A toy maker wants a pocket-money toy for children from five up: a small robot figure that follows a black line which the child draws on white paper. It should work straight from the pack, with no set-up by the child. It needs a friendly face with lit eyes, and two arms that a child can pose and that stay where they are put. Children will also push it along by hand, hold it back, lean on it and drop it. None of that may break it or free the cells.

It sells cheaply in large numbers, so cost matters more than anything except safety. The buyer moulds and assembles plastic toys in its own plant and buys in motors and electronic components. Its presses mould one colour at a time. Assembly is by hand, with screwdrivers and simple fixtures.

The figure is light blue and black. It is used indoors on a table or floor, where there is dust and lint. It is sold under ASTM F963. The cells must be reachable only with a tool, and the fastener must stay with the lid. The buyer packs LR44 button cells, 11.6 mm across and 5.4 mm high, with every toy.

| Need | Target or limit |
|---|---|
| Volume | 200,000 a year |
| Height | 105 mm at most |
| Width, arms in any pose | 80 mm at most |
| Depth | 60 mm at most |
| Mass with cells | 60 g at most |
| Line to follow | marker, 4 to 10 mm wide |
| Speed along the line | 60 mm/s or more |
| Supply | LR44 cells, 6 V, 0.15 W on average |
| Running time on one set | 1.7 h |
| Lean on the head, briefly | 50 N |
| Pull on head, arm or hand, briefly | 67 N |
| Knock on the back of the head | 20 N |
| Cells against their lid in a fall | 125 N |

## Design

**What the numbers ask for**

Sixty grams including cells is the hardest limit. Four LR44 cells in series give 6 V and already weigh 8 g. At 0.15 W and about 5 V under load, the toy may draw 30 mA. The eyes get 9 mA, the running motor 10 mA, and sensors and electronics the rest.

The second problem is the child's hand. A toy that weighs 0.5 N must survive 50 N on its head and being pushed against its own gears.

Positions below are from the paper, midway between the wheels.

**Finding room between the wheels**

| Choice | Taken | Alternative | Why it loses |
|---|---|---|---|
| Steering | two driven wheels, one running at a time | one motor and a steered wheel | still needs a second actuator, plus a linkage |
| Motor | coreless, 6 × 12 mm, 1.4 g | common 130-size motor, about 17 g | a pair takes 34 g of the 60 g |
| Reduction | worm, then spur pair | three spur stages of 4:1 | the idle wheel would roll, though the toy pivots on it |
| Cells | two stacks of two | four in a row | 4 × 12.2 = 49 mm, with 31.6 mm between the tyres |
| Body | one bell | front and back halves | the seam would split the shoulder bearings |

The 14 mm tyres stand 37.6 mm apart, centre to centre. A roller carries the nose 20.2 mm ahead of the axle. The cells lie 9.7 mm ahead (8 g × 9.7 = 78 g mm) and outweigh the motors behind (2.8 g × 12.9 = 36 g mm). I estimate the centre of mass at only 2 mm ahead of the axle. A skid 21.5 mm behind it, 0.8 mm off the paper, therefore catches the toy after 2.1° of rocking.

**Following the line**

Two infrared sensors look down from 3 mm, 12.8 mm apart. A 10 mm line fits between their centres with 1.4 mm on each side. A dual comparator runs the motor away from the darker sensor. A factory-set trimmer balances the pair, so the child adjusts nothing.

One motor ramps up as the other ramps down, over 50 ms, which stops the nose lifting at each change. In a turn the nose swings at 148 / 37.6 × 19.9 = 78 mm/s and crosses a 4 mm line in 51 ms. That sets the lower limit on line width.

**A worm that locks, and a clutch that forgives**

The ratio is 25 × 19 / 8 = 59.4. At 12,000 rpm the wheel turns at 202 rpm and its tyre runs at 148 mm/s. With one wheel driving at a time, the toy advances at 74 mm/s.

| Torque at one wheel | mN m |
|---|---|
| Running, estimated | 0.3 |
| Tyre slips: 0.23 N × 7 mm × 0.75 | 1.2 |
| Motor stalls: 0.2 × 59.4 × 35% | 4 |
| Clutch slips: 10 N × 1.55 mm × 2 faces × 0.22 | 7 |

The worm's lead angle is 5.7°, so it holds the idle wheel without a brake. It would also lock against a pushing hand. A hand pressing 5 N onto a tyre brings 5 × 7 × 0.75 = 26 mN m. So the hub is free on its axle, and a spring clamps it against the axle gear's sleeve. The clutch limits the spur teeth to 7 / 3.8 = 1.8 N.

Each axle lies in two slots: 2.15 mm for the bare 2 mm steel, 4.0 mm for the gear's 3.8 mm acetal sleeve. The gear cover closes them from above. With 50 N on the head, each wheel pushes up with 25 N, and its overhang raises this to 37 N at the outer slot (75 N if the toy tips onto one wheel). The cover's single screw, behind the axles, then sees about 120 N, or 6 MPa in its ABS thread.

**Arms that stay put**

A cone on each arm turns in a boss on the body's flank. A peg from inside squeezes a greased silicone O-ring: 10 N × 3.25 mm × 0.3 gives about 10 mN m. The arm's own weight, 2.2 g about 6 mm out, needs 0.13 mN m. A tight ABS-on-ABS joint would creep and go slack.

The shoulder axis tilts up 11°. A 12° cone still lets a level mould slide pull out.

A 67 N pull at the wrist, 15.3 mm out, bends the arm plate with 1.0 N m. Three ribs carry this to the screw. I estimate 30 to 40 MPa, close to what ABS bears.

**Head and wires**

The head does not turn. A key in the neck keeps a child from twisting off the two eye leads, which are knotted above a web there. Six more leads serve the switch and motors. Three plugs with 2, 3 and 4 ways cannot be swapped.

**A lid that holds in a fall**

The cells load from below. The lid has two hooks in front and one captive M2 screw behind. Of 125 N, the screw takes 54 N and each hook 35 N. The hook's stem sees about 25 MPa nominal, and I allow twice that, 50 MPa, at its sharpest corner. ABS yields at about 40 MPa, so repeated drops could crack it there and let out cells small enough to swallow. The lid is therefore acetal, which yields above 60 MPa. It weighs 0.4 g more than one in ABS.

**What each piece is made of**

At 200,000 a year moulds pay for themselves. One colour per shot means that black trim is separate and cemented on.

| Pieces | Material | Process | What it asks of the shape |
|---|---|---|---|
| Chassis, body, head, arms, hubs, shoulder pegs, cover | ABS | injection moulding | even walls of 1.2 to 1.5 mm where possible, 0.6° draft |
| Bib, visor, ears, hands, sensor hoods | black ABS | injection moulding | gate marks hidden |
| Eye lens | SAN | injection moulding | sockets for two 3 mm LEDs |
| Tyres | TPE | injection moulding | inner groove that strips off the core |
| Worms, axle gears, roller, lid | acetal | injection moulding | controlled press bores in the gears, a radius under the lid's hooks |
| Compound gears | PA6 | injection moulding | straight teeth, unlike material against the worm |
| Axles | 23MnB4 bolt steel | cold heading, hardened, plated | small head |
| Clutch and cell springs | spring steel | coiling, plated | closed ends |
| Cell bridge | brass C260 | stamping, plated | two dimples |
| Motor pads | foam | die cutting | flat |
| Boards | FR4 | etched and soldered | one screw each; a peg also clocks the main board |

Motors, cells, sensors, LEDs, switch, plugs, O-rings, pins, screws and nut are bought.

**Building it from the floor up**

1. Drop the nut and switch into the chassis. Fit the roller and its pin.
2. Lay in wheel sets, gears and motors. One screw holds the cover, whose foam pads press the motors down.
3. Screw down the board with its sensors and cell springs, plug in motors and switch, and set the trimmer.
4. Build head, body and arms as one figure. Plug in the eye lead, whose spare length coils inside the body, and lower the figure.
5. Drive two screws from below, load the cells, tilt the lid in and screw it shut.

The user opens only the lid. The same two body screws give access for repair.

**Check against the brief**

| Target | Verdict |
|---|---|
| 200,000 a year | moulding suits it; piece cost not costed, which must be done before moulds are ordered |
| Height 105 mm | met, 92 mm |
| Width 80 mm | met, 69 mm with both arms hanging, their widest pose |
| Depth 60 mm | met, 51 mm |
| Mass 60 g | met, 52.9 g |
| Line 4 to 10 mm | to be tested; 4 mm on tight bends is the weak case |
| Speed 60 mm/s | 74 mm/s calculated; to be tested on tired cells |
| 6 V, 0.15 W | 6 V met; 30 mA × 5 V is a budget, to be tested |
| 1.7 h | to be tested; it needs 51 mAh of a nominal 130 mAh, rated at far smaller currents; the cell maker's curve for 30 mA is needed |
| Lean 50 N | to be tested, chiefly the gear cover |
| Pull 67 N | to be tested; the arm plate has little reserve. Its peak stress must be worked out first; at 40 MPa it needs wider ribs or a stronger plastic |
| Knock 20 N | to be tested; 334 N mm at the cemented neck |
| Lid 125 N | to be tested in repeated drops; brief load only |
| Cells only with a tool, screw retained | tool: met, a cross-recess screw shuts the lid; retention: to be tested, a 1.8 mm hole holds the 2 mm thread |
| Pushed or held back by hand | pushed, the clutch slips at about 7 mN m; held back, the tyres slip at 1.2 or a gripped wheel stalls its motor at 4; to be tested |
| Dust and lint | to be tested; the gears run in covered bays, but roller, clutches and sensors lie open |
| ASTM F963, with drops | to be tested |
| Arms hold their pose | 10 against 0.13 mN m; friction to be tested |

Three other weak points stay open. Grease on the clutch could cut it to about 3 mN m, which still drives the toy. The forward balance is slight, and must be worked out with both arms swung back. The trimmer cannot be reached once the toy is closed; the buyer has yet to say whether undoing the body to reset it will do.

design.py (build123d, millimetres) builds the pieces and their assembly, and ends with product, the parts list, where each made piece names the folder of its shop programs. Its other words: bodies: what moves as one, the first standing still; joins: how the copies of a body hold; joints: a tree, each at 0 in the pose drawn; holds_by: the pair that keeps a setting, or hand, or load; stops: copies that meet at the end of a range; couples: gears, screws, belts and cables; rolls: how it runs on the floor; cables: drawn only; order: each copy with the way it comes from, and how far; show: about six seconds of the product at work; along: threaded on before the wire is fixed; yearly: how many are made in a year; spec: the ratings, loads, sizes and flows of such a product; turn: leaves its place by turning; drives: what moves each axis; tolerances: datums, sizes and fits that matter, by piece. Part 1 of 2:

FILE: design.py
"""Pen line following toy robot. Its left is +x, its front -y, and the paper is z = 0."""
import math
from functools import cache

from build123d import *


BASE = (Align.CENTER, Align.CENTER, Align.MIN)
HANG = (Align.CENTER, Align.CENTER, Align.MAX)
SIDES = (1, -1)  # left, right
DRAFT = 0.6
SEAM = 0.08  # play round a cemented piece
LEAD_IN = 0.3
GATE_POCKET, GATE_ROOM = 1.6, 0.6  # width and depth of the room for a gate's vestige

# Body. Rows are half width, half depth and height.
HEM = 5
BELL = ((25.9, 25.6, HEM), (25.5, 25.1, 14), (23.8, 23.1, 28), (20.2, 20, 42), (17.1, 17.1, 50), (14.9, 14.8, 54),
        (12.4, 12.1, 56.9), (8.8, 8.6, 58.9), (4, 4, 59.7))
BELL_FULL = 2.8  # 2 is an ellipse, more is squarer
BULGE = ((9, 13.2, HEM), (8.8, 13, 10), (8.3, 12.5, 14), (7.3, 11.2, 18), (5.9, 9, 21), (3.7, 5.2, 23.6), (1.6, 2, 24.7))
BULGE_FULL, BULGE_X, BULGE_BLEND = 2.3, 20.8, 2
WALL = 1.4
HEM_ROUND = 1
NECK_D, NECK_Z = 10.2, 59.8
SPIGOT_D, SPIGOT_L, SPIGOT_BORE, KEY_W = 8, 5, 5.2, 1.6
KEY_TIP = 1  # the key reaches into the spigot's bore, where the body's gate stands free on its top
BOSS_CORE = 13
LEAD_HOLE, LEAD_WEB = 2.2, 1.2  # the eye lead is knotted above this web in the neck, which takes any pull
LEDGES = [(s * x, y) for s in SIDES for x, y in ((5, 22.2), (12, -21.8))]  # ribs that the chassis bears on

# Bib. Outlines are half width and height, as seen from the front.
BIB = ((0, 28.5), (2.2, 29.7), (3.8, 33), (5.4, 39), (6.8, 46), (7.7, 53), (8.2, 59), (8.4, 64))
NECKLINE = ((0, 50.6), (1.6, 51.4), (3, 54), (4.2, 57.5), (4.9, 61), (5.2, 64))
BIB_PROUD, BIB_SUNK, NECKLINE_STEP = 0.45, 0.95, 0.45
BIB_GATE_X = 6.5  # on the end of the left strap, under the head
TRIM_ROUND = 0.35  # the rims of bib and visor
DOT_D, DOT_PITCH, DOT_Z = 1.4, (2.5, 3), 41.8

# Head. Its pieces are drawn about its centre. It is two halves with a seam through the ears
HEAD_Z, HEAD_R, HEAD_H = 76.5, 18.7, 15.6
HEAD_WALL, HEAD_FLOOR = 1.5, -12.9  # the wall thickens round the neck
SPIGOT_FOOT = NECK_Z - SPIGOT_L - HEAD_Z
VISOR = ((-15.8, 15), (-12.9, 11.7), (-10.7, 8.5), (-8.6, 5.1), (-7.1, 0.9), (-8.6, -3.3), (-11.3, -6.7), (-14.6, -10.1),
         (-18, -13))  # its edge as seen from the side
VISOR_PROUD, VISOR_SUNK = 0.4, 0.58
VISOR_TIP_Y, VISOR_TIP_Z = max(VISOR)
VISOR_PEG_X, VISOR_PEG_D, VISOR_PEG_HOLE = 15, 1.3, 2  # the peg carries the visor's gate into the hollow of the head
GOGGLE = ((1.5, 3.7), (3.1, 4.8), (6.1, 5.3), (9.6, 4.3), (11.6, 0.9), (10.6, -2.2), (7.2, -3.5), (3.5, -3.6), (0, -3.6))  # from its flat bridge
EYE_X, EYE_Z, PUPIL_D = 5.9, 0.7, 5.4
EYES = [(s * EYE_X, EYE_Z) for s in SIDES]
EAR_D, EAR_PEG, EAR_X, EAR_DISH = 11, 4.4, 19.5, 0.3
HORN_AT, HORN_LEAN, HORN_D, HORN_H = (9.7, 12.1), 37, (5.8, 1.3), 2.6
HEAD_PINS, HEAD_PIN_D, HEAD_PIN_L = ((0, 13), (10.5, -10), (-10.5, -10)), 1.6, 2.5
PIN_SLOT, PIN_SLOT_DEPTH = (2.1, 1.7), 5.5  # the slots point at the centre, so the halves stay concentric however they shrink
LED_D, LED_BORE, LED_PITCH = 3, 3.1, 2.54
EYE_BOARD, EYE_BOARD_Y = (18.4, 9), -12.6
EYE_PADS = [(-0.9, -3.4), (0.9, -3.4)]
LENS_FOOT = EYE_BOARD_Y - 1.1  # the lamps' flanges lie behind it

# Arms. An arm is drawn along x with its flat inner face on z = 0; the pivot is its origin.
SHOULDER = (22.8, 2.6, 42.3)
SHOULDER_TILT, ARM_SPLAY = 11, 10
ARM_POSE = {1: 98, -1: 110}  # degrees forward from hanging
WRIST = 15.8
SLEEVE = ((25.3, 7.2, 0), (25.1, 7, 2.2), (24.4, 6.3, 4.3), (22.8, 4.6, 5.7), (19.8, 1.8, 6.3))
SLEEVE_FULL, SLEEVE_WALL, SLEEVE_RIM, SLEEVE_ROUND, PLATE_T = 2.2, 1.4, 1.1, 0.6, 1.4
HAND = ((4.4, 7, 0), (4.2, 6.7, 1.4), (3.7, 5.8, 2.7), (2.5, 3.8, 3.7), (0.9, 1.3, 4.1))
HAND_FULL, HAND_MID, PALM = 2.7, 1.7, (0.37, 5)  # the palm is flatter and squarer than the back
PLATE_RIB, PLATE_RIB_PITCH = (12, 1.4, 2.6), 2.7
TENON, TENON_L, TENON_CORE = (3, 7), 2.8, (4.6, 0.9, 2.3)
SLEEVE_GATE, SLEEVE_GATE_Z = (1.6, 0.5), SLEEVE[-1][2] - SLEEVE_WALL + 0.25  # on the wrist, where the hand has a pocket for it
TENON_X = PLATE_T - HAND_MID + TENON[0] / 2 + 0.05
PEG_D, PEG_FLANGE, PEG_TIP, PEG_FLAT, PEG_GRIP, PEG_STUB = 5, 8, 4.2, 1.7, 2.2, 1.2
BOSS_D, HUB_FACE, SEAT_DEPTH = 9, 1, 5
ARM_HUB_TOP = 2  # the shoulder's screw bears here, under the sleeve
CONE_ANGLE, CONE_L = SHOULDER_TILT + 1, 1.8  # the shoulder's bearing is a cone, which a level slide can form
CONE_D = PEG_D + 0.2 + 2 * (SEAT_DEPTH - HUB_FACE) * math.tan(math.radians(CONE_ANGLE))
RING_CORD, RING_SQUEEZED = 1.5, 1.2  # greased silicone O-ring of Shore A 50: it presses with 10 N and holds 10 mN m
FLANGE_Z, FLANGE_T, JOURNAL_END = -SEAT_DEPTH - RING_SQUEEZED, 1.7, -HUB_FACE - CONE_L
ARM_ON_PEG = Rot(0, -ARM_SPLAY, 0)
HAND_ON_ARM = Plane((WRIST, 0, HAND_MID), x_dir=(0, 0, 1), z_dir=(1, 0, 0)).location

# Wheels and roller
TYRE_D, TYRE_W, HUB_D, TRACK = 14, 6, 9, 37.6
AXLE_Z = TYRE_D / 2
HUB_DISH = (7, 0.5)
HUB_RIB, HUB_NOSE = (9.8, 1.6), (5.6, 0.4)  # the nose keeps the tyre off the chassis
HUB_FOOT = (TRACK - TYRE_W) / 2 - HUB_NOSE[1]
AXLE_D, AXLE_X, AXLE_HEAD, AXLE_HEAD_EDGE = 2, 4.4, (3.8, 0.7), 0.2  # hardened like a screw, it bears 170 N at the wheel
AXLE_L = (TRACK + TYRE_W) / 2 - HUB_DISH[1] - AXLE_X  # it is pressed in until its head lies flush in the hub's dish
# Slip clutch, since the worm locks. The hub is free on the axle, and a spring under the axle's head presses it on the gear's sleeve with 10 N.
# It slips at 7 mN m (3 if grease gets in), which keeps the teeth under 16 MPa
CLUTCH_SPRING = {"wire": 0.5, "outer": 3.6, "active_coils": 2.5, "free_length": 4.5, "fitted_length": 3.3}
JOURNAL_D = 3.8  # the gear's sleeve, which runs in the bay's outer wall
CLUTCH_X = AXLE_X + AXLE_L - AXLE_HEAD[1] - CLUTCH_SPRING["fitted_length"]
ROLLER_D, ROLLER_W, ROLLER_Y, CROWN = 7, 3.5, -20.2, 0.8
ROLLER_GATE_X = 1.8  # the gate is sunk below the side that runs on the cheek
FORK, CHEEK_T = ROLLER_W / 2 + 0.2, 1.2  # half the room between the cheeks, and their thickness
PIN_D, PIN_L, ROLLER_PIN_L = 1, 9, 6
PLAY, GRIP = 0.15, 0.015
TYRE_STRETCH, WORM_GRIP = 0.24, 0.03  # on the diameter; the motor's maker asks for 0.03 to 0.05
PRESS_BAND = (-0.05, 0.015)  # limits of the bores of worm and axle gear, which must always grip

# Gear train, 25 x 19 / 8 = 59.4 to 1. With all plays taken up apart, the spur pair's contact ratio is still over 1
MODULE, SPUR_MODULE, PRESSURE, SHIFT, LONG_TIP, BACKLASH = 0.3, 0.4, 20, 0.3, 0.02, 0.05
WORM_WHEEL_TEETH, PINION_TEETH, AXLE_TEETH = 25, 8, 19
WORM_PITCH_D, WORM_L, WORM_COLLAR = 3, 5.5, 0.5
WORM_COLLAR_D = 2.5  # the collar and the gate's vestige on it stay inside the thread's tips, clear of the worm wheel
LEAD = math.pi * MODULE
MESH_ANGLE = 39
SPUR_CENTRES = SPUR_MODULE * (PINION_TEETH + AXLE_TEETH) / 2
PIN_Y = SPUR_CENTRES * math.sin(math.radians(MESH_ANGLE))
PIN_Z = AXLE_Z + SPUR_CENTRES * math.cos(math.radians(MESH_ANGLE))
BAY_X, BAY_W, FLOAT = 9.8, 7.2, 0.15  # each train runs in a bay of its own
GEAR_W, WORM_WHEEL_W, AXLE_GEAR_X = 2, 1.6, 11.2
MOTOR_D, MOTOR_L, MOTOR_SHAFT, MOTOR_OUT = 6, 12, 0.8, 4  # coreless motor 6 x 12
MOTOR_Y, MOTOR_Z = 6.9, PIN_Z + (MODULE * WORM_WHEEL_TEETH + WORM_PITCH_D) / 2 + BACKLASH
WORM_Y = MOTOR_Y - 0.6
SADDLES_Y = (8.8, 17)
PAD, PAD_SQUEEZED, PAD_Y = (4, 10, 2), 1.35, 13.1  # foam that presses each motor into its saddles with 2 N

# Chassis, gear cover and door
RIB = 1.2
ROOT = RIB / 2  # the radius where walls meet; outside it is one wall more
FLOOR = HEM + RIB
SPLIT = PIN_Z + PIN_D / 2  # the gear cover's seat, which holds the gear pins down
TUB_Y = (-5.7, MOTOR_Y + MOTOR_L + 0.1 + RIB)
TUB_X = BAY_X + BAY_W / 2 + RIB
TROUGH_R, BEARING_PAD = 4.4, (1.85, 8.2, 1)  # the pad's thickness, length and middle
BEARINGS = ((BAY_X - (BAY_W + BEARING_PAD[0]) / 2, AXLE_D + PLAY), (BAY_X + (BAY_W + BEARING_PAD[0]) / 2, JOURNAL_D + 0.2))  # x and width of the slots
HUMP_Y = (PIN_Y - MODULE * (WORM_WHEEL_TEETH / 2 + 1) - 0.3, MOTOR_Y + MOTOR_L + 0.1)  # inside the cover's two humps
ROOF = MOTOR_Z + MOTOR_D / 2 + PAD_SQUEEZED
LEAD_WINDOW, LEAD_WINDOW_Y = (4.8, 3.6), HUMP_Y[1] + 0.4  # at the cover's seat
LEAD_WINDOW_LEAN = 4  # the mould's halves shut on each other there
SCREW_D, PILOT, CLEAR, HEAD_ROOM, SCREW_BOSS = 2, 1.6, 2.2, 4.1, 4
BODY_SCREWS, SCREW_SEAT = [(s * 25.1, 0) for s in SIDES], HEM + 1.8
COVER_SCREW = (0, 7.4)
CELL_D, CELL_H, POCKET_D, POCKET_MOUTH = 11.6, 5.4, 12.2, 12.8  # IEC LR44
CELL_X, CELL_Y = 6.6, -9.7
POCKETS = [(s * CELL_X, CELL_Y) for s in SIDES]
BRIDGE, BRIDGE_ARMS, DIMPLE_D, DIMPLE_H = (18.4, 4.4, 0.25), (3.4, 10.4), 1.4, 0.55
STUD_Y, STUD_D, STUD_HEAD = 3.7, 1.4, (2.2, 0.45)  # the studs stand between the two stacks, clear of the cells
CELL_Z = HEM + BRIDGE[2] + DIMPLE_H
CELL_TOP = CELL_Z + 2 * CELL_H
CEILING = CELL_TOP + 0.4  # it stops the cells before the springs close up
BOX_TOP = CEILING + RIB
MARK, MARK_X, MARK_Y = (2.8, 0.8, 0.3), 15.2, -10.1  # beside each pocket stands the sign of the pole that faces the door
DOOR_T, DOOR_SCREW, DOOR_SCREW_L, NUT_AF, NUT_H = 2.4, (0, 0), 6, 4, 1.6  # ISO 4032 M2
HOOK_X, HOOK_W, HOOK_T, HOOK_TOE, DOOR_FRONT = 14.9, 3.6, 2.4, 1.4, -16.4
HOOK_TOP, HOOK_FRAME = FLOOR + 2, FLOOR + 3
HOOK_LEAN = 0.8  # the hooks' backs lean forward, so that they pass the floor's openings with the door tilted
HOOK_ROOT, DOOR_CORNER = 0.25, DOOR_T / 2  # radii under the hooks' toes and in the door's inside corners, which hold the cells in a fall
DOOR_W = 2 * HOOK_X + HOOK_W  # its front corners show a little under the hem
SKID_Y, SKID_Z = 21.5, 0.8  # it stays clear with the axles' play taken up, and lands when the toy nods back by two degrees or is pressed down
GATE_FLAT_Y = 23.5  # a flat on the floor's rear edge leaves the gate's vestige 0.7 of room in the body
SWITCH, SWITCH_Y, SWITCH_TRAVEL, LEVER = (8.5, 3.7, 3.5), 14.4, 2, (2, 1.5, 3)

# Spring contact: a coil on the axis of each stack. It gives 2.1 N on cells of 5.4 and 1.3 N on the shortest, of 5.0
CONTACT = {"wire": 0.4, "outer": 5, "active_coils": 3, "free_length": 6.6, "fitted_length": 4.2}

# Sensors and main board
HOOD_D, HOOD_Z, HOOD_LAND, SENSORS = 6, 2.8, 2, [(s * 6.4, -19.9) for s in SIDES]
SENSOR_D, SENSOR_H, SENSOR_FLAT, SENSOR_PITCH, SENSOR_HOLE = 4, 3, 1.7, 1.6, 0.7
HOOD_TOP, HOOD_GUIDE, HOOD_PEG_D, HOOD_PEG_Y = (5.1, 0.25), 2, 1, 2.1  # its top lies a little aft, round the peg that clocks it
BOARD_T, BOARD_Z = 1, CELL_TOP + CONTACT["fitted_length"]
BOARD = ((16.5, -2.4), (16.5, -17.6), (8, -22))  # its left half
BOARD_SCREW, BOARD_PEG, BOARD_PEG_D = (0, CELL_Y - 4.6), (0, CELL_Y + 4.6), 1.5
POST_CORES = ((BOARD_SCREW, 7.4), (BOARD_PEG, 9))  # how deep the board's posts are cored from below
SOCKET, SOCKET_PITCH, SOCKET_OFFSET = (3, 3.2, 4.2), 1.25, 0.45  # Molex PicoBlade 53047: length beyond the row of pins, width and height
SOCKETS = {"motors": (-5.4, -4.9), "switch": (4.6, -4.9), "eyes": (13, -4.9)}
SOCKET_WAYS = {"motors": 4, "switch": 3, "eyes": 2}  # no two are alike, so each plug fits its own socket only
WIRE_D = 0.8  # 30 AWG
EYE_SLACK = (9, 48, 35, 6)  # the eye lead's spare length lies coiled in the body: radius, top, bottom and quarter turns


def level(z):
    return Plane.XY.offset(z)


def front(y):
    """The view from the front (x, z) at y; it extrudes forward."""
    return Plane.XZ.offset(-y)


def flank(x):
    """The view from the left (y, z) at x; it extrudes to the left."""
    return Plane.YZ.offset(x)


def cored(d, depth):
    """A blind hole with draft and a lead-in, running up from z = 0."""
    with BuildPart() as hole:
        Cone(d / 2 + 0.02, d / 2 + 0.02 - depth * math.tan(math.radians(DRAFT)), depth, align=BASE)
        Cone(d / 2 + 0.3, d / 2 - 0.1, 0.4, align=BASE)
    return hole.part


def oval(half_x, half_y, full, back=None):
    """A superellipse; back gives its -x half another depth, as a share, and another fullness."""
    points = []
    for k in range(32):
        c, s = -math.sin(k * math.tau / 32), math.cos(k * math.tau / 32)
        share, n = back if back and c < 0 else (1, full)
        r = (abs(c) ** n + abs(s) ** n) ** (-1 / n)
        points.append((half_x * r * c * share, half_y * r * s))
    return Face(Wire([Edge.make_spline(points, periodic=True, parameters=list(range(33)))]))


@cache
def dome(rows, full, inset=0.0, back=None, steps=16):
    """A smooth dome through rows, or the one that lies inset inside it."""
    profile = Edge.make_spline([Vector(row) for row in rows])
    with BuildPart() as solid:
        for k in range(steps + 1):
            at, way = profile @ (k / steps), profile % (k / steps)
            lean = math.atan2(-(way.X + way.Y) / 2, way.Z) if k else 0
            thin = inset * math.cos(lean)
            with BuildSketch(level(at.Z - inset * math.sin(lean))):
                add(oval(at.X - thin, at.Y - thin, full, back))
        loft()
    return solid.part


def bell(inset=0.0):
    return dome(BELL, BELL_FULL, inset, steps=24)


def bulges(inset=0.0):
    return [Pos(s * BULGE_X, 0) * dome(BULGE, BULGE_FULL, inset) for s in SIDES]


@cache
def bib_prism(outline, grow=0.0, rear=0.0):
    """A V-shaped outline carried from the chest back to rear, narrowing for draft."""
    with BuildPart() as prism:
        for y, more in ((-26, grow + 0.15), (rear, grow - 0.25)):
            half = [(x + more * min(x / 3, 1), z - more * max(1 - x / 5, 0)) for x, z in outline]
            with BuildSketch(front(y)):
                with BuildLine():
                    Spline([(-x, z) for x, z in half[:0:-1]] + half)
                    Line(half[-1], (-half[-1][0], half[-1][1]))
                make_face()
        loft()
    return prism.part


def dots(d):
    with BuildPart() as pins:
        with BuildSketch(front(-17)):
            with Locations((0, DOT_Z)), GridLocations(*DOT_PITCH, 2, 4):
                Circle(d / 2)
        extrude(amount=7)
    return pins.part


def shoulder(side):
    """The pivot's plane: z points out along the axis, x down the flank."""
    c, s = math.cos(math.radians(SHOULDER_TILT)), math.sin(math.radians(SHOULDER_TILT))
    return Plane((side * SHOULDER[0], *SHOULDER[1:]), x_dir=(side * s, 0, -c), z_dir=(side * c, 0, s))


def body_room():
    """The hollow of the body, with what stands in it left out."""
    with BuildPart() as pad:  # keeps the wall under the bib's recess
        add(bib_prism(BIB, 1.2, 1.2))
        add(bell(BIB_SUNK + 1), mode=Mode.SUBTRACT)
    with BuildPart() as room:
        add(bell(WALL))
        add(bulges(WALL))
        add(pad.part, mode=Mode.SUBTRACT)
        with BuildSketch(level(NECK_Z - SPIGOT_L)):  # neck socket
            Circle(NECK_D / 2 + 0.1)
        extrude(amount=SPIGOT_L, taper=-DRAFT, mode=Mode.SUBTRACT)
        for side in SIDES:
            with BuildSketch(shoulder(side).offset(-SEAT_DEPTH)):  # flat seat for the friction ring
                Polygon((4.3, -4), (4.3, 4), (-7, 5), (-7, -5), align=None)
            extrude(amount=3, taper=-3, mode=Mode.SUBTRACT)
        with BuildSketch(level(SCREW_SEAT + RIB)):  # screw bosses, tied to the bulges
            with Locations(BODY_SCREWS):
                Circle(SCREW_BOSS / 2)
            with Locations([(x + math.copysign(3, x), y) for x, y in BODY_SCREWS]):
                Rectangle(6, 1)
        extrude(amount=20, taper=-DRAFT, mode=Mode.SUBTRACT)
        with BuildSketch(level(FLOOR)):
            with Locations([(x, y + math.copysign(2, y)) for x, y in LEDGES]):
                Rectangle(1, 4)
        extrude(amount=20, taper=-DRAFT, mode=Mode.SUBTRACT)
        with Locations([(x, y, SCREW_SEAT + RIB) for x, y in BODY_SCREWS]):
            add(cored(PILOT, BOSS_CORE))
    return room.part


def make_body():
    with BuildPart() as recess:
        add(bib_prism(BIB, SEAM, SEAM))
        with Locations((BIB_GATE_X, 0, NECK_Z)):  # room for the bib's gate
            Box(GATE_POCKET, 2 * (SEAM + GATE_ROOM), 2 * WALL + 1)
        add(bell(BIB_SUNK), mode=Mode.SUBTRACT)
    with BuildPart() as studs:  # they locate the bib and show as its eight dots
        add(dots(DOT_D))
        add(bell(-BIB_PROUD), mode=Mode.INTERSECT)
    with BuildPart() as body:
        add(bell())
        add(bulges())
        fillet(body.edges().filter_by(lambda e: abs(e.center().X) > BULGE_X and e.center().Z > 2 * HEM), BULGE_BLEND)
        fillet(body.faces().sort_by(Axis.Z)[0].edges(), HEM_ROUND)
        add(recess.part, mode=Mode.SUBTRACT)
        add(studs.part)
        with Locations((0, 0, NECK_Z)):
            Cylinder(NECK_D / 2, 2, align=HANG)
        for side in SIDES:
            with BuildSketch(shoulder(side).offset(-HUB_FACE)):
                Circle(BOSS_D / 2)
            extrude(amount=-3.8, taper=-CONE_ANGLE)
        add(body_room(), mode=Mode.SUBTRACT)
        with BuildSketch(level(NECK_Z)):  # bore for the head's spigot, and its key
            Circle(SPIGOT_D / 2 + 1.5 * SEAM)
        extrude(amount=-SPIGOT_L - 0.5, taper=DRAFT, mode=Mode.SUBTRACT)
        with Locations((0, 0, NECK_Z)):
            Cone(SPIGOT_D / 2 - 0.1, SPIGOT_D / 2 + 0.3, LEAD_IN, align=HANG, mode=Mode.SUBTRACT)
        with BuildSketch(level(NECK_Z - SPIGOT_L)):
            with Locations((0, KEY_TIP)):
                Rectangle(KEY_W, SPIGOT_D / 2 + 0.5 - KEY_TIP, align=(Align.CENTER, Align.MIN))
        extrude(amount=SPIGOT_L, taper=DRAFT)
        for side in SIDES:
            with BuildSketch(shoulder(side).offset(-HUB_FACE)):
                Circle(CONE_D / 2)
            extrude(amount=-SEAT_DEPTH, taper=CONE_ANGLE, mode=Mode.SUBTRACT)
    return body.part


def make_bib():
    with BuildPart() as neckline:
        add(bib_prism(NECKLINE, 0, 1))
        add(bell(NECKLINE_STEP - BIB_PROUD), mode=Mode.SUBTRACT)
    with BuildPart() as bib:
        add(bell(-BIB_PROUD))
        add(bib_prism(BIB), mode=Mode.INTERSECT)
        fillet(bib.edges().sort_by(SortBy.LENGTH)[-1], TRIM_ROUND)
        add(bell(BIB_SUNK - 0.03), mode=Mode.SUBTRACT)
        add(neckline.part, mode=Mode.SUBTRACT)
        with Locations((0, 0, NECK_Z)):
            Cylinder(NECK_D / 2 + SEAM, 8, mode=Mode.SUBTRACT)
        add(dots(DOT_D + 1.5 * SEAM), mode=Mode.SUBTRACT)
    return bib.part


@cache
def skull(inset=0.0):
    """The head's spheroid, or the one that lies inset inside it."""
    with BuildPart() as solid:
        with BuildSketch(Plane.YZ):
            Ellipse(HEAD_R - inset, HEAD_H - inset)
            split(bisect_by=Plane.YZ)
        revolve(axis=Axis.Z)
    return solid.part


@cache
def visor_prism(grow=0.0):
    edge = [(y + grow, z) for y, z in VISOR]
    with BuildPart() as prism:
        with BuildSketch(Plane.YZ):
            with BuildLine():
                Spline(edge)
                Polyline(edge[-1], (-24, edge[-1][1]), (-24, edge[0][1]), edge[0])
            make_face()
        extrude(amount=HEAD_R + 4, both=True)
    return prism.part


@cache
def goggle_prism(grow=0.0):
    half = [(x * (1 + grow / 11), z + (z - EYE_Z) * grow / 4) for x, z in GOGGLE]
    with BuildPart() as prism:
        with BuildSketch(front(-10)):
            with BuildLine():
                rim = Spline(half + [(-x, z) for x, z in half[-2::-1]])
                Line(rim @ 1, rim @ 0)
            make_face()
        extrude(amount=12)
    return prism.part


def head_room(way):
    """The hollow of the head, for the half that lies toward way in y."""
    with BuildPart() as room:
        add(skull(HEAD_WALL))
        with BuildSketch(flank(-HEAD_R)):
            Polygon((0, HEAD_FLOOR), (-10, HEAD_FLOOR + 0.2), (-10, -HEAD_H), (10, -HEAD_H), (10, HEAD_FLOOR + 0.2), align=None)
        extrude(amount=2 * HEAD_R, dir=(1, 0, 0), mode=Mode.SUBTRACT)
        with Locations((0, 0, HEAD_FLOOR + 1)):
            Cylinder(LEAD_HOLE / 2, 4, align=HANG)
        with Locations((0, 0, HEAD_FLOOR - LEAD_WEB)):
            Cylinder(SPIGOT_BORE / 2, 10, align=HANG)
        with BuildSketch(front(-way)):  # bosses for the pins
            with Locations(HEAD_PINS):
                Circle(HEAD_PIN_D / 2 + (1 if way < 0 else 0.45))
        extrude(amount=-way * 14, taper=-DRAFT, mode=Mode.SUBTRACT)
        if way < 0:
            with BuildSketch(front(EYE_BOARD_Y)):  # boss for the eye board
                with Locations((0, EYE_Z)):
                    Circle(SCREW_BOSS / 2)
            extrude(amount=6, taper=-DRAFT, mode=Mode.SUBTRACT)
    return room.part


def head_half(way):
    neck = NECK_Z - HEAD_Z
    with BuildPart() as half:
        add(skull())
        with Locations((0, 0, neck)):
            Cylinder(NECK_D / 2, 2.8, align=BASE)
            Cylinder(SPIGOT_D / 2, SPIGOT_L, align=HANG)
        chamfer(half.edges().group_by(Axis.Z)[0], 0.4)
        Cylinder(EAR_PEG / 2, 2 * (EAR_X - EAR_DISH), rotation=(0, 90, 0))
        for side in SIDES:
            with Locations(Location((side * HORN_AT[0], 0, HORN_AT[1]), (0, side * HORN_LEAN, 0))):
                Cone(HORN_D[0] / 2, HORN_D[1] / 2, HORN_H, align=BASE)
        fillet(half.edges().filter_by(GeomType.CIRCLE).filter_by(lambda e: e.radius < 1), 0.55)
        add(head_room(way), mode=Mode.SUBTRACT)
        split(bisect_by=Plane.XZ, keep=Keep.TOP if way < 0 else Keep.BOTTOM)
    return half.part


def make_head_front():
    with BuildPart() as recess:
        add(visor_prism(0.15))
        add(skull(VISOR_SUNK), mode=Mode.SUBTRACT)
    with BuildPart() as half:
        add(head_half(-1))
        add(recess.part, mode=Mode.SUBTRACT)
        with BuildSketch(front(EYE_BOARD_Y)):  # the lens's two sockets pass here
            with Locations(EYES):
                Circle(PUPIL_D / 2 + SEAM)
        extrude(amount=8, mode=Mode.SUBTRACT)
        with Locations(front(0)), Locations((VISOR_PEG_X, VISOR_TIP_Z)):
            Cylinder(VISOR_PEG_HOLE / 2, HEAD_R, align=BASE, mode=Mode.SUBTRACT)
        with Locations(front(EYE_BOARD_Y)), Locations((0, EYE_Z)):
            add(cored(PILOT, 4.6), mode=Mode.SUBTRACT)
        for more, depth, taper in ((0, PIN_SLOT_DEPTH, DRAFT), (2 * LEAD_IN, 0.4, 45)):  # slots for the pins, and their lead-ins
            with BuildSketch(front(0)):
                for x, z in HEAD_PINS:
                    with Locations((x, z)):
                        SlotOverall(PIN_SLOT[0] + more, PIN_SLOT[1] + more, rotation=math.degrees(math.atan2(z, x)))
            extrude(amount=depth, taper=taper, mode=Mode.SUBTRACT)
    return half.part


def make_head_back():
    with BuildPart() as half:
        add(head_half(1))
        with Locations(front(0)), Locations(HEAD_PINS):
            Cylinder(HEAD_PIN_D / 2, HEAD_PIN_L, align=BASE)
        chamfer(half.edges().group_by(Axis.Y)[0], 0.3)
        with Locations((0, SPIGOT_D / 2 - 0.6, NECK_Z - HEAD_Z)):  # slot for the body's key, and its lead-in
            Box(KEY_W + 0.2, 3, SPIGOT_L, align=HANG, mode=Mode.SUBTRACT)
        with Locations((0, SPIGOT_D / 2 - 0.6, SPIGOT_FOOT)):
            Box(KEY_W + LEAD_IN, 3, KEY_W + LEAD_IN, rotation=(0, 45, 0), mode=Mode.SUBTRACT)
    return half.part


def make_visor():
    with BuildPart() as peg:
        with BuildSketch(front(VISOR_TIP_Y)):
            with Locations((VISOR_PEG_X, VISOR_TIP_Z)):
                Circle(VISOR_PEG_D / 2)
        extrude(amount=6, taper=-DRAFT)
        add(skull(), mode=Mode.INTERSECT)
    with BuildPart() as visor:
        add(skull(-VISOR_PROUD))
        add(visor_prism(), mode=Mode.INTERSECT)
        add(skull(VISOR_SUNK - 0.03), mode=Mode.SUBTRACT)
        fillet(visor.faces().filter_by(GeomType.EXTRUSION).edges().sort_by(SortBy.LENGTH)[-4:], TRIM_ROUND)
        add(goggle_prism(SEAM), mode=Mode.SUBTRACT)
        add(peg.part)
    return visor.part


def make_eye_lens():
    """The goggle that the two lamps light up. Each sits in a socket, at the foot of a shallow cup."""
    face = -math.sqrt((HEAD_R + VISOR_PROUD) ** 2 - EYE_X ** 2)
    with BuildPart() as lens:
        add(goggle_prism())
        add(skull(VISOR_SUNK - 0.03), mode=Mode.SUBTRACT)
        with BuildSketch(front(LENS_FOOT)):
            with Locations(EYES):
                Circle(PUPIL_D / 2 - 0.05)
        extrude(amount=6, taper=-DRAFT)
        add(skull(-VISOR_PROUD - 0.1), mode=Mode.INTERSECT)
        with Locations(front(EYE_BOARD_Y)), Locations(EYES):
            Cylinder(LED_BORE / 2, 8, align=BASE, mode=Mode.SUBTRACT)
        for x, z in EYES:
            with Locations(Plane((x, face, z), z_dir=(x, face, z))):
                with Locations((0, 0, -0.75)):
                    Cone(LED_D / 2 - 0.3, PUPIL_D / 2 + 0.75, 1.1, align=BASE, mode=Mode.SUBTRACT)
    return lens.part


def make_ear():
    with BuildPart() as ear:
        with BuildSketch(flank(EAR_X)):
            Circle(EAR_D / 2 - 0.15)
            Circle(EAR_PEG / 2 + 0.1, mode=Mode.SUBTRACT)
        extrude(amount=-3, taper=-2)
        fillet(ear.faces().sort_by(Axis.X)[-1].outer_wire().edges(), 0.8)
        chamfer(ear.faces().sort_by(Axis.X)[-1].inner_wires().edges(), EAR_DISH)
        add(skull(-0.03), mode=Mode.SUBTRACT)
    return ear.part


def sleeve(inset=0.0):
    return Pos(WRIST, 0) * dome(SLEEVE, SLEEVE_FULL, inset)


def plate_outline(inset):
    with BuildSketch() as outline:
        with Locations((WRIST, 0)):
            add(oval(SLEEVE[0][0] - inset, SLEEVE[0][1] - inset, SLEEVE_FULL))
        split(bisect_by=flank(WRIST), keep=Keep.BOTTOM)
    return outline.sketch


def make_arm_shell():
    with BuildPart() as shell:
        add(sleeve())
        fillet(shell.faces().sort_by(Axis.Z)[0].edges(), SLEEVE_ROUND)
        add(sleeve(SLEEVE_WALL), mode=Mode.SUBTRACT)
        split(bisect_by=flank(WRIST), keep=Keep.BOTTOM)
        extrude(plate_outline(SLEEVE_RIM), PLATE_T, dir=(0, 0, 1), mode=Mode.SUBTRACT)  # rebate for the plate
    return shell.part


def peg_tip(play=0.0):
    with BuildSketch() as section:
        Circle(PEG_TIP / 2 + play)
        split(bisect_by=flank(PEG_FLAT + play), keep=Keep.BOTTOM)
    return section.sketch


def make_arm_plate():
    """Drawn about the shoulder's axis z, from which the arm splays."""
    with BuildPart() as ribs:  # they carry a pull on the hand to a collar round the screw's head
        with BuildSketch(level(-1)):
            with GridLocations(1, PLATE_RIB_PITCH, 1, 3):
                Rectangle(*PLATE_RIB[:2], align=(Align.MIN, Align.CENTER))
            Circle(PLATE_RIB_PITCH + PLATE_RIB[1] / 2)
        extrude(amount=7, taper=DRAFT)
        split(bisect_by=Plane(ARM_ON_PEG).offset(PLATE_T / 2))
        split(bisect_by=Plane(ARM_ON_PEG).offset(PLATE_T + PLATE_RIB[2]), keep=Keep.BOTTOM)
    with BuildPart() as plate:
        with BuildSketch(Plane(ARM_ON_PEG)):
            add(plate_outline(SLEEVE_RIM + SEAM))
        extrude(amount=PLATE_T)
        with BuildSketch(level(-HUB_FACE + 0.03)):  # thrust face
            Circle(BOSS_D / 2 - 0.3)
        extrude(amount=2 * HUB_FACE, taper=-3)
        split(bisect_by=Plane(ARM_ON_PEG).offset(PLATE_T), keep=Keep.BOTTOM)
        with BuildSketch(level(-HUB_FACE + 0.03)):  # journal
            Circle(CONE_D / 2 - 0.08)
        extrude(amount=-CONE_L - 0.03, taper=CONE_ANGLE)
        add(ribs.part)
        with BuildSketch(level(ARM_HUB_TOP)):  # well for the screw's head
            Circle(HEAD_ROOM / 2)
        extrude(amount=3, taper=-DRAFT, mode=Mode.SUBTRACT)
        with BuildSketch(level(JOURNAL_END)):  # socket that clocks the peg
            add(peg_tip(0.05))
        extrude(amount=PEG_GRIP, mode=Mode.SUBTRACT)
        Hole(CLEAR / 2)
    return plate.part


def wrist_pocket(grow=0.0):
    """The room in the hand for the sleeve's gate."""
    width, height = SLEEVE_GATE
    with BuildPart() as pocket:
        with BuildSketch():
            with Locations((SLEEVE_GATE_Z - HAND_MID, 0)):
                RectangleRounded(height + 0.6 + 2 * grow, width + 0.6 + 2 * grow, 0.3)
        extrude(amount=GATE_ROOM + grow, taper=DRAFT)
    return pocket.part


def make_hand():
    """Drawn with the wrist on z = 0 and the back of the hand toward +x."""
    with BuildPart() as hand:
        add(dome(HAND, HAND_FULL, back=PALM, steps=10))
        with BuildSketch():  # tenon, which lies on the arm plate
            with Locations((TENON_X, 0)):
                RectangleRounded(*TENON, 1.4)
        extrude(amount=-TENON_L, taper=DRAFT)
        with BuildSketch(level(-TENON_L)):
            with Locations((TENON_X, 0)):
                SlotOverall(*TENON_CORE[:2], rotation=90)
        extrude(amount=TENON_L + TENON_CORE[2], taper=DRAFT, mode=Mode.SUBTRACT)
        add(wrist_pocket(), mode=Mode.SUBTRACT)
    return hand.part


def make_shoulder_peg():
    """Drawn in place on the shoulder's axis z. The screw draws its tip home in the arm plate, which sets the ring's squeeze."""
    tip, foot = JOURNAL_END + PEG_GRIP, FLANGE_Z - FLANGE_T - PEG_STUB
    with BuildPart() as peg:
        with BuildSketch(level(tip)):
            add(peg_tip())
        extrude(amount=-PEG_GRIP - 0.1)
        chamfer(peg.edges().group_by(Axis.Z)[-1], LEAD_IN)
        with BuildSketch(level(FLANGE_Z)):
            Circle(PEG_D / 2 + 0.02)
        extrude(amount=JOURNAL_END - 0.1 - FLANGE_Z, taper=DRAFT)
        with Locations((0, 0, FLANGE_Z)):
            Cylinder(PEG_FLANGE / 2, FLANGE_T, align=HANG)
        with Locations((0, 0, foot)):  # stub to hold it by, which also covers the screw's point
            Cylinder(SCREW_BOSS / 2, PEG_STUB, align=BASE)
        add(Location((0, 0, tip), (180, 0, 0)) * cored(PILOT, tip - foot), mode=Mode.SUBTRACT)
    return peg.part


def make_friction_ring():
    with BuildPart() as ring:
        Torus((PEG_D + RING_CORD) / 2, RING_CORD / 2)
    return ring.part


def make_hub():
    """Drawn on z with its outer face at +z. Its nose is the clutch's face, and its well holds the spring and the axle's head."""
    with BuildPart() as hub:
        with BuildSketch(Plane.XZ):
            r, w, rib, half = HUB_D / 2, TYRE_W / 2, HUB_RIB[0] / 2, HUB_RIB[1] / 2
            bore, well, nose, dish = (AXLE_D + PLAY) / 2, (AXLE_HEAD[0] + PLAY) / 2, HUB_NOSE[0] / 2, HUB_DISH[0] / 2
            foot, seat, face = HUB_FOOT - TRACK / 2, CLUTCH_X - TRACK / 2, w - HUB_DISH[1]
            Polygon((bore, seat - 0.15), (bore, foot), (nose, foot), (nose + 0.2, -w), (r - 0.3, -w), (r, 0.3 - w), (r, -half - 0.3),
                    (rib, -half + 0.2), (rib, half - 0.2), (r, half + 0.3), (r, w - 0.3), (r - 0.3, w), (dish, w), (dish - 0.4, face),
                    (well + LEAD_IN, face), (well + 0.02, face - LEAD_IN), (well - 0.02, seat), (bore + 0.15, seat), align=None)
        revolve(axis=Axis.Z)
    return hub.part


def coil(spring):
    with BuildPart() as tube:
        Cylinder(spring["outer"] / 2, spring["fitted_length"], align=BASE)
        Hole(spring["outer"] / 2 - spring["wire"])
    return tube.part


def make_clutch_spring():
    return coil(CLUTCH_SPRING)


def make_tyre():
    """Shore A 40. Its bore is drawn as moulded."""
    with BuildPart() as tyre:
        with BuildSketch(Plane.XZ) as section:
            r, w, rib, half = (HUB_D - TYRE_STRETCH) / 2, TYRE_W / 2, HUB_RIB[0] / 2, HUB_RIB[1] / 2
            Polygon((r, -w), (TYRE_D / 2, -w), (TYRE_D / 2, w), (r, w), (r, half + 0.35), (rib, half - 0.2), (rib, -half + 0.2),
                    (r, -half - 0.35), align=None)
            fillet(section.vertices().group_by(Axis.X)[-1], 1)
        revolve(axis=Axis.Z)
    return tyre.part


def make_roller():
    """Hard and crowned, so that it slides sideways in a turn."""
    with BuildPart() as roller:
        with BuildSketch(Plane.XZ):
            r, w, bore = ROLLER_D / 2, ROLLER_W / 2, PIN_D / 2 + 0.1
            with BuildLine():
                ThreePointArc((r - CROWN, -w), (r, 0), (r - CROWN, w))
                Polyline((r - CROWN, w), (bore + LEAD_IN, w), (bore, w - LEAD_IN), (bore, LEAD_IN - w), (bore + LEAD_IN, -w), (r - CROWN, -w))
            make_face()
        revolve(axis=Axis.Z)
        with BuildSketch(level(ROLLER_W / 2)):  # pocket for the gate
            with Locations((ROLLER_GATE_X, 0)):
                Circle(GATE_POCKET / 2)
        extrude(amount=-GATE_ROOM, taper=10, mode=Mode.SUBTRACT)
    return roller.part


def teeth(module, count, shift=0.0, thin=0.0, long=0.0):
    """An involute gear's outline with a tooth on +x; thin comes off each tooth, and long is added to its tip."""
    pressure, pitch = math.radians(PRESSURE), module * count / 2
    base, root, tip = pitch * math.cos(pressure), pitch + module * (shift - 1.25), pitch + module * (shift + 1) + long
    involute = lambda angle: math.tan(angle) - angle
    at_base = (module * (math.pi / 2 + 2 * shift * math.tan(pressure)) - thin) / (2 * pitch) + involute(pressure)
    half = lambda r: at_base - involute(math.acos(min(base / r, 1)))
    radii = [base, base + (tip - base) * 0.4, tip]
    with BuildSketch() as outline:
        with BuildLine():
            for k in range(count):
                polar = lambda r, a: (r * math.cos(a + k * math.tau / count), r * math.sin(a + k * math.tau / count))
                for way in SIDES:
                    Line(polar(root, way * at_base), polar(base, way * at_base))
                    ThreePointArc([polar(r, way * half(r)) for r in radii])
                Line(polar(tip, -half(tip)), polar(tip, half(tip)))
                Line(polar(root, at_base), polar(root, math.tau / count - at_base))
        make_face()
        fillet(outline.vertices().filter_by(lambda v: math.hypot(v.X, v.Y) < root + 0.01), 0.3 * module)
    return outline.sketch


def make_axle_gear():
    """Its sleeve reaches through the bay's wall to the hub, and so sets the wheel's end float."""
    with BuildPart() as gear:
        extrude(teeth(SPUR_MODULE, AXLE_TEETH, -SHIFT, BACKLASH, LONG_TIP), GEAR_W, dir=(0, 0, 1))
        Cylinder(JOURNAL_D / 2, HUB_FOOT - AXLE_GEAR_X, align=BASE)
        Hole((AXLE_D - GRIP) / 2)
        chamfer(gear.faces().sort_by(Axis.Z)[-1].inner_wires().edges(), 0.2)
    return gear.part


def make_compound_gear():
    """The worm wheel lies about z = 0, with the pinion above it and a spacing hub below."""
    reach = BAY_W / 2 - FLOAT
    with BuildPart() as gear:
        extrude(teeth(MODULE, WORM_WHEEL_TEETH, 0, BACKLASH), WORM_WHEEL_W / 2, dir=(0, 0, 1), both=True)
        extrude(teeth(SPUR_MODULE, PINION_TEETH, SHIFT), reach, dir=(0, 0, 1))
        Cylinder(1.4, reach, align=HANG)
        Hole((PIN_D + PLAY) / 2)
        chamfer(gear.faces().sort_by(Axis.Z)[0].inner_wires().edges(), 0.2)
    return gear.part


def make_worm():
    """One start, right-handed. The collar stands on z = 0, toward the motor; the groove passes +x at whole leads."""
    pitch, slope = WORM_PITCH_D / 2, math.tan(math.radians(PRESSURE))
    root, tip = pitch - 1.25 * MODULE, pitch + MODULE
    half = lambda r: LEAD / 4 + (r - pitch) * slope
    with BuildPart() as groove:
        with BuildLine():
            Helix(LEAD, LEAD, pitch)
        with BuildSketch(Plane.XZ):
            Polygon((root, -half(root)), (tip + 0.1, -half(tip + 0.1)), (tip + 0.1, half(tip + 0.1)), (root, half(root)), align=None)
        sweep(is_frenet=True)
    with BuildPart() as worm:
        Cylinder(tip, WORM_L, align=BASE, rotation=(0, 0, 90))
        for turn in range(math.ceil(WORM_L / LEAD) + 1):
            add(Pos(0, 0, turn * LEAD) * groove.part, mode=Mode.SUBTRACT)
        split(bisect_by=level(WORM_COLLAR))
        Cylinder(WORM_COLLAR_D / 2, WORM_COLLAR, align=BASE)
        Hole((MOTOR_SHAFT - WORM_GRIP) / 2)
        Cone(MOTOR_SHAFT / 2 + 0.25, MOTOR_SHAFT / 2 - 0.05, 0.3, align=BASE, mode=Mode.SUBTRACT)
    return worm.part


def rod(d, length):
    with BuildPart() as pin:
        Cylinder(d / 2, length, align=BASE)
        chamfer(pin.edges().filter_by(GeomType.CIRCLE), d / 10)
    return pin.part


def make_axle():
    with BuildPart() as axle:
        add(rod(AXLE_D, AXLE_L))
        with Locations((0, 0, AXLE_L)):
            Cylinder(AXLE_HEAD[0] / 2, AXLE_HEAD[1], align=HANG)
        chamfer([axle.edges().sort_by(Axis.Z)[-1], axle.faces().filter_by(Plane.XY).sort_by(Axis.Z)[-2].inner_wires().edge()], AXLE_HEAD_EDGE)
    return axle.part


def make_gear_pin():
    return rod(PIN_D, PIN_L)


def make_roller_pin():
    return rod(PIN_D, ROLLER_PIN_L)


def troughs(radius, x0, x1):
    """The half-round wells under the two axle gears."""
    with BuildPart() as wells:
        lean = radius * math.tan(math.radians(2 * DRAFT))
        for s in SIDES:
            with BuildSketch(level(AXLE_Z)):
                Polygon((s * (x0 - lean / 4), 0), (s * (x0 + lean * 0.75), radius), (s * (x1 - lean * 0.75), radius), (s * (x1 + lean / 4), 0), align=None)
            revolve(axis=Axis((0, 0, AXLE_Z), (1, 0, 0)))
        split(bisect_by=level(FLOOR), keep=Keep.BOTTOM)
    return wells.part


def upright(outline, top, edge=0.0):
    """What stands on the chassis's floor up to the height top, with draft and a radius at its root; edge rounds its top."""
    with BuildPart() as post:
        with BuildSketch(level(FLOOR)):
            add(outline)
            offset(amount=ROOT + 0.1)
        extrude(amount=-RIB / 2)
        with BuildSketch(level(FLOOR)):
            add(outline)
        extrude(amount=top - FLOOR, taper=DRAFT)
        fillet(post.faces().filter_by(Plane.XY).sort_by(Axis.Z)[1].inner_wires().edges(), ROOT)
        if edge:
            fillet(post.edges().group_by(Axis.Z)[-1], edge)
    return post.part


def bay_rooms():
    """The three rooms of a gear bay, between its end walls and the motor's saddles."""
    ends = (TUB_Y[0] + RIB / 2, *SADDLES_Y, TUB_Y[1] - RIB / 2)
    with BuildPart() as rooms:
        with BuildSketch(level(FLOOR)):
            for fore, aft in zip(ends, ends[1:]):
                with Locations((0, (fore + aft) / 2)):
                    Rectangle(BAY_W, aft - fore - RIB)
        extrude(amount=SPLIT - FLOOR, taper=-DRAFT)
        fillet(rooms.edges().filter_by_position(Axis.Z, HEM, SPLIT - ROOT), ROOT)
    return rooms.part

def make_chassis():
    inner, outer, mid_y = BAY_X - BAY_W / 2, BAY_X + BAY_W / 2, sum(TUB_Y) / 2
    slot, wall = BEARING_PAD[0] + 0.6, outer + BEARING_PAD[0]
    hooks = [(s * HOOK_X, DOOR_FRONT) for s in SIDES]
    bay = upright(RectangleRounded(BAY_W + 2 * RIB, TUB_Y[1] - TUB_Y[0], ROOT + RIB), SPLIT)
    pads = upright(RectangleRounded(BAY_W + 2 * BEARING_PAD[0], BEARING_PAD[1], LEAD_IN), SPLIT)
    cell_box = upright(Circle(POCKET_D / 2 + 1.05), BOX_TOP, ROOT + 1)
    hook_frame = upright(RectangleRounded(HOOK_W + 0.4 + 2 * RIB, 2 * HOOK_TOE + HOOK_T + 0.4 + 2 * RIB, 2), HOOK_FRAME)
    posts = [Pos(at) * upright(Circle(d / 2), top) for at, d, top in (
        (BOARD_SCREW, SCREW_BOSS + 0.3, BOARD_Z), (BOARD_PEG, SCREW_BOSS, BOARD_Z), (COVER_SCREW, SCREW_BOSS, SPLIT))]
    with BuildPart() as pockets:
        with BuildSketch(level(HEM)):
            with Locations(POCKETS):
                Circle(POCKET_D / 2)
        extrude(amount=CEILING - HEM, taper=DRAFT)
        fillet(pockets.edges().group_by(Axis.Z)[-1], ROOT)
    with BuildPart() as chassis:
        with BuildSketch(level(HEM)):  # floor
            add(oval(BELL[0][0] - WALL - 0.25, BELL[0][1] - WALL - 0.25, BELL_FULL))
            with Locations([(s * BULGE_X, 0) for s in SIDES]):
                add(oval(BULGE[0][0] - WALL - 0.2, BULGE[0][1] - WALL - 0.25, BULGE_FULL))
            split(bisect_by=front(GATE_FLAT_Y))
        extrude(amount=RIB)
        with Locations([(s * BAY_X, mid_y) for s in SIDES]):  # the two gear bays
            add(bay)
        with Locations([(s * BAY_X, BEARING_PAD[2]) for s in SIDES]):
            add(pads)
        with Locations([(s * BAY_X, 0) for s in SIDES]):
            add(bay_rooms(), mode=Mode.SUBTRACT)
        with BuildSketch(level(SPLIT)):  # motor saddles
            with Locations([(s * BAY_X, y) for s in SIDES for y in SADDLES_Y]):
                Rectangle(BAY_W - 0.2, RIB - 2 * (SPLIT - FLOOR) * math.tan(math.radians(DRAFT)))
        extrude(amount=MOTOR_Z - 1.5 - SPLIT, taper=DRAFT)
        with Locations(front(MOTOR_Y + MOTOR_L)), Locations([(s * BAY_X, MOTOR_Z) for s in SIDES]):
            Cylinder(MOTOR_D / 2, MOTOR_L, align=BASE, mode=Mode.SUBTRACT)
        with Locations(POCKETS):
            add(cell_box)
        add(troughs(TROUGH_R + 1, AXLE_GEAR_X - 1.4, wall))
        add(troughs(TROUGH_R, AXLE_GEAR_X - 0.4, outer), mode=Mode.SUBTRACT)
        with BuildSketch(level(FLOOR)):  # room for the axle gears beside the cell box
            with Locations([(s * (AXLE_GEAR_X - 0.3 + outer) / 2, 0) for s in SIDES]):
                Rectangle(outer - AXLE_GEAR_X + 0.3, 2 * TROUGH_R)
        extrude(amount=BOX_TOP - FLOOR, taper=-DRAFT, mode=Mode.SUBTRACT)
        for x, width in BEARINGS:  # slots for the axles and the gears' sleeves, and their lead-ins
            with BuildSketch(level(AXLE_Z)):
                with Locations([(s * x, 0) for s in SIDES]):
                    Rectangle(slot, width)
            extrude(amount=SPLIT - AXLE_Z, taper=-DRAFT, mode=Mode.SUBTRACT)
            with Locations([(s * x, 0, AXLE_Z) for s in SIDES]):
                Cylinder(width / 2, slot, rotation=(0, 90, 0), mode=Mode.SUBTRACT)
            with BuildSketch(level(SPLIT)):
                with Locations([(s * x, 0) for s in SIDES]):
                    Rectangle(slot + 2 * LEAD_IN, width + 2 * LEAD_IN)
            extrude(amount=-2 * LEAD_IN, taper=30, mode=Mode.SUBTRACT)
        with Locations([(s * BAY_X, 0, AXLE_Z) for s in SIDES]):  # groove in the floor, under the axle
            Cylinder(AXLE_D / 2 + 0.2, BAY_W - 0.2, rotation=(0, 90, 0), mode=Mode.SUBTRACT)
        with Locations([(s * BAY_X, PIN_Y, PIN_Z) for s in SIDES]):  # blind slots, in which the gear pins lie without play
            Box(PIN_L + 0.2, PIN_D, 1, align=BASE, mode=Mode.SUBTRACT)
            Cylinder(PIN_D / 2, PIN_L + 0.2, rotation=(0, 90, 0), mode=Mode.SUBTRACT)
        with BuildSketch(level(SPLIT)):
            with Locations([(s * BAY_X, PIN_Y) for s in SIDES]):
                Rectangle(PIN_L + 0.5, PIN_D + LEAD_IN)
        extrude(amount=-LEAD_IN, taper=30, mode=Mode.SUBTRACT)
        with Locations(hooks), Locations((0, 1)):  # frames that carry the door's hooks back to the cell box
            add(hook_frame)
        add(posts)  # two for the board, and one for the cover's screw
        with BuildSketch(level(FLOOR)):  # web that joins the board's posts fully to the cell box
            with Locations((0, CELL_Y)):
                Rectangle(2 * RIB, BOARD_PEG[1] - BOARD_SCREW[1])
        extrude(amount=BOX_TOP - FLOOR, taper=DRAFT)
        with Locations((*BOARD_PEG, BOARD_Z)):
            Cylinder(BOARD_PEG_D / 2, BOARD_T + 0.6, align=BASE)
        chamfer(chassis.edges().group_by(Axis.Z)[-1], 0.3)
        with BuildSketch(level(FLOOR)):  # nut trap and switch frame
            with Locations(DOOR_SCREW):
                Circle(NUT_AF / 2 + 1.4)
                RegularPolygon(NUT_AF / 2 + 0.04, 6, major_radius=False, mode=Mode.SUBTRACT)
            with Locations((0, SWITCH_Y)):
                Rectangle(2 * inner - 1.5, SWITCH[1] + 2.2)
                Rectangle(SWITCH[0] + 0.15, SWITCH[1] + 0.15, mode=Mode.SUBTRACT)
        extrude(amount=NUT_H - 0.1, taper=1)
        with BuildSketch(level(FLOOR)):  # posts for the body's screws
            with Locations(BODY_SCREWS):
                Circle(HEAD_ROOM / 2 + 1)
        extrude(amount=SCREW_SEAT + RIB - FLOOR)
        with BuildSketch(flank(0)):  # roller fork: two cheeks under a roof
            with Locations((ROLLER_Y, ROLLER_D / 2)):
                Circle(1.45)
            Polygon((ROLLER_Y - 1.2, 2.7), (ROLLER_Y + 1.2, 2.7), (ROLLER_Y + 3.2, HEM), (ROLLER_Y + 5.5, HEM),
                    (ROLLER_Y + 5.3, ROLLER_D + 1.3), (ROLLER_Y - 3, ROLLER_D + 1.3), (ROLLER_Y - 3.4, HEM), align=None)
        extrude(amount=FORK + CHEEK_T, both=True)
        with BuildSketch(level(ROLLER_D + 0.3)):
            with Locations((0, ROLLER_Y - 1)):
                Rectangle(2 * FORK - 0.1, ROLLER_D + 2.4)
        extrude(amount=-ROLLER_D, taper=-DRAFT, mode=Mode.SUBTRACT)
        with Locations((0, ROLLER_Y, ROLLER_D / 2)):  # the two hoods shut the pin in
            Cylinder(PIN_D / 2 + 0.05, 2 * (FORK + CHEEK_T), rotation=(0, 90, 0), mode=Mode.SUBTRACT)
        with Locations((0, SKID_Y, SKID_Z)):  # rear skid
            Cone(1.4, 1.9, HEM - SKID_Z, align=BASE)
        fillet(chassis.edges().group_by(Axis.Z)[0], 1.1)
        with Locations((0, SKID_Y, SKID_Z + 1.2)):
            Cone(0.5, 0.9, FLOOR - SKID_Z - 1.2, align=BASE, mode=Mode.SUBTRACT)
        add(pockets.part, mode=Mode.SUBTRACT)  # cell pockets, open below
        with Locations([(*at, HEM) for at in POCKETS]):  # their mouths run on down through the gear wells
            Cone(POCKET_D / 2 + 0.2, POCKET_D / 2 - 0.1, 2 * LEAD_IN, align=BASE, mode=Mode.SUBTRACT)
            Cone(POCKET_MOUTH / 2 + 0.2, POCKET_MOUTH / 2, HEM - 1, align=HANG, mode=Mode.SUBTRACT)
        with Locations((0, CELL_Y, HEM)):  # way for the bridge and its studs
            Box(2 * CELL_X, BRIDGE[1] + 0.6, 1, align=BASE, mode=Mode.SUBTRACT)
            Box(BRIDGE_ARMS[0] + 0.6, BRIDGE_ARMS[1] + 0.6, 1, align=BASE, mode=Mode.SUBTRACT)
        with Locations([(*at, CEILING) for at in POCKETS]):  # funnels that guide the spring contacts
            Cone(CONTACT["outer"] / 2 + 0.3, CONTACT["outer"] / 2 + 0.7, BOX_TOP - CEILING, align=BASE, mode=Mode.SUBTRACT)
        with BuildSketch(level(HEM)):  # minus on the left, plus on the right
            with Locations([(s * MARK_X, MARK_Y) for s in SIDES]):
                Rectangle(*MARK[:2])
            with Locations((-MARK_X, MARK_Y)):
                Rectangle(*MARK[:2], rotation=90)
        extrude(amount=MARK[2], mode=Mode.SUBTRACT)
        for at, depth in (((*BOARD_SCREW, BOARD_Z), 7), ((*COVER_SCREW, SPLIT), 5.4)):
            add(Location(at, (180, 0, 0)) * cored(PILOT, depth), mode=Mode.SUBTRACT)
        for post, depth in POST_CORES:
            with Locations((*post, HEM)):
                Cone(0.9, 0.75, depth, align=BASE, mode=Mode.SUBTRACT)
        with Locations([(*at, HEM) for at in BODY_SCREWS]):
            Cylinder(HEAD_ROOM / 2, SCREW_SEAT - HEM, align=BASE, mode=Mode.SUBTRACT)
            Cylinder(CLEAR / 2, 4, align=BASE, mode=Mode.SUBTRACT)
        with BuildSketch(level(HEM)):  # wheel openings
            with Locations([(s * (TRACK / 2 - 0.05), 0) for s in SIDES]):
                RectangleRounded(TYRE_W + 1, TYRE_D + 1.2, 0.6)
        extrude(amount=SCREW_SEAT + RIB - HEM, mode=Mode.SUBTRACT)
        with BuildSketch(level(HEM)):  # openings in the floor
            with Locations(SENSORS):
                Circle(HOOD_D / 2 + 0.1)
            with Locations(hooks), Locations((0, -0.1)):
                Rectangle(HOOK_W + 0.4, HOOK_T + HOOK_TOE, align=(Align.CENTER, Align.MIN))
            with Locations(DOOR_SCREW):
                Circle(CLEAR / 2)
            with Locations((0, SWITCH_Y)):
                Rectangle(LEVER[0] + SWITCH_TRAVEL + 1, LEVER[1] + 1)
        extrude(amount=RIB + ROOT, mode=Mode.SUBTRACT)
        with BuildSketch(level(FLOOR)):  # room for the hooks' toes
            with Locations(hooks), Locations((0, -HOOK_TOE - 0.3)):
                Rectangle(HOOK_W + 0.4, HOOK_T + 2 * HOOK_TOE + 0.2, align=(Align.CENTER, Align.MIN))
        extrude(amount=BOX_TOP - FLOOR, taper=-DRAFT, mode=Mode.SUBTRACT)
    return chassis.part


def lead_windows():
    """The slots in the cover's rear walls, which come down over the motors' leads."""
    with BuildPart() as windows:
        with BuildSketch(level(SPLIT)):
            with Locations([(s * BAY_X, LEAD_WINDOW_Y) for s in SIDES]):
                Rectangle(*LEAD_WINDOW)
        extrude(amount=ROOF + RIB - SPLIT, taper=LEAD_WINDOW_LEAN)
    return windows.part


def make_gear_cover():
    mid_y, length = sum(HUMP_Y) / 2, HUMP_Y[1] - HUMP_Y[0]
    humps = [(s * BAY_X, mid_y) for s in SIDES]
    with BuildPart() as rooms:
        with BuildSketch(level(SPLIT)):
            with Locations(humps):
                Rectangle(BAY_W, length)
        extrude(amount=ROOF - SPLIT, taper=DRAFT)
        fillet(rooms.edges().filter_by_position(Axis.Z, SPLIT + ROOT, ROOF + ROOT), ROOT)
    with BuildPart() as cover:
        with Locations((0, mid_y, SPLIT)):  # flange, which is trimmed once the roots are rounded
            Box(3 * TUB_X, 2 * length, RIB, align=BASE)
        with BuildSketch(level(SPLIT + RIB)):
            with Locations(humps):
                RectangleRounded(BAY_W + 2 * RIB, length + 2 * RIB - 0.1, ROOT + RIB)
        extrude(amount=ROOF - SPLIT, taper=DRAFT)
        fillet(cover.edges().group_by(Axis.Z)[-1], ROOT + RIB - 0.2)
        with BuildSketch(level(SPLIT + RIB)):  # cross ribs, which carry the wheels' load to the screw
            with Locations(COVER_SCREW), GridLocations(1, 7.4, 1, 2):
                Rectangle(2 * BAY_X - BAY_W - RIB, RIB)
        extrude(amount=ROOF - SPLIT - 2 * RIB, taper=DRAFT)
        roots = cover.edges().filter_by_position(Axis.Z, SPLIT + ROOT, ROOF - 2 * RIB).filter_by_position(Axis.Y, TUB_Y[0], TUB_Y[1])
        fillet(roots.filter_by(lambda e: e.is_interior), ROOT)
        with BuildSketch(level(SPLIT)):
            with Locations((0, sum(TUB_Y) / 2)):
                RectangleRounded(2 * TUB_X + 1, TUB_Y[1] - TUB_Y[0], 1)
            with Locations((0, CELL_Y)):
                SlotCenterToCenter(2 * CELL_X, POCKET_D + 2.5, mode=Mode.SUBTRACT)
        extrude(amount=ROOF + 2 * RIB - SPLIT, mode=Mode.INTERSECT)
        add(rooms.part, mode=Mode.SUBTRACT)
        with BuildSketch(level(MOTOR_Z + 1.2)):  # stops that take the worms' thrust and lift
            with Locations([(s * BAY_X, MOTOR_Y - 0.1) for s in SIDES]):
                Rectangle(BAY_W + 0.4, 1.8)
        extrude(amount=ROOF - MOTOR_Z - 1, taper=-DRAFT)
        with Locations(front(MOTOR_Y + MOTOR_L)), Locations([(s * BAY_X, MOTOR_Z) for s in SIDES]):
            Cylinder(MOTOR_D / 2 + PLAY, MOTOR_L + 0.1, align=BASE, mode=Mode.SUBTRACT)
            Cylinder(WORM_PITCH_D / 2 + 0.65, MOTOR_L + 2, align=BASE, mode=Mode.SUBTRACT)
        for x, width in BEARINGS:  # fingers that close the axle slots
            with BuildSketch(level(AXLE_Z + width / 2)):
                with Locations([(s * x, 0) for s in SIDES]):
                    Rectangle(1.5, width - 0.2)
            extrude(amount=SPLIT - AXLE_Z - width / 2, taper=-DRAFT)
        with BuildSketch(level(FLOOR + SWITCH[2] + 0.1)):  # ribs that hold the switch down
            with Locations([(s * (SWITCH[0] / 2 - 0.4), SWITCH_Y) for s in SIDES]):
                Rectangle(1, SWITCH[1])
        extrude(amount=SPLIT - FLOOR - SWITCH[2] - 0.1, taper=-DRAFT)
        with BuildSketch(level(FLOOR + NUT_H + 0.1)):  # tube that keeps the door's nut square in its trap
            with Locations(DOOR_SCREW):
                Circle(NUT_AF / 2 + 0.15)
        extrude(amount=SPLIT - FLOOR - NUT_H - 0.1, taper=-DRAFT)
        with Locations((*DOOR_SCREW, FLOOR + NUT_H)):
            Cone(CLEAR / 2 + 0.1, CLEAR / 2, SPLIT - FLOOR - NUT_H, align=BASE, mode=Mode.SUBTRACT)
        with BuildSketch(level(SPLIT)):  # ways for the screw and the switch's plug
            with Locations(COVER_SCREW):
                Circle(CLEAR / 2)
            with Locations((0, SWITCH_Y)):
                RectangleRounded(6.5, SOCKET[1] + 0.6, 0.5)
        extrude(amount=ROOF + RIB - SPLIT, taper=DRAFT, mode=Mode.SUBTRACT)
        add(lead_windows(), mode=Mode.SUBTRACT)
    return cover.part


def make_motor_pad():
    with BuildPart() as pad:
        with BuildSketch():
            RectangleRounded(*PAD[:2], 0.5)
        extrude(amount=PAD[2])
    return pad.part
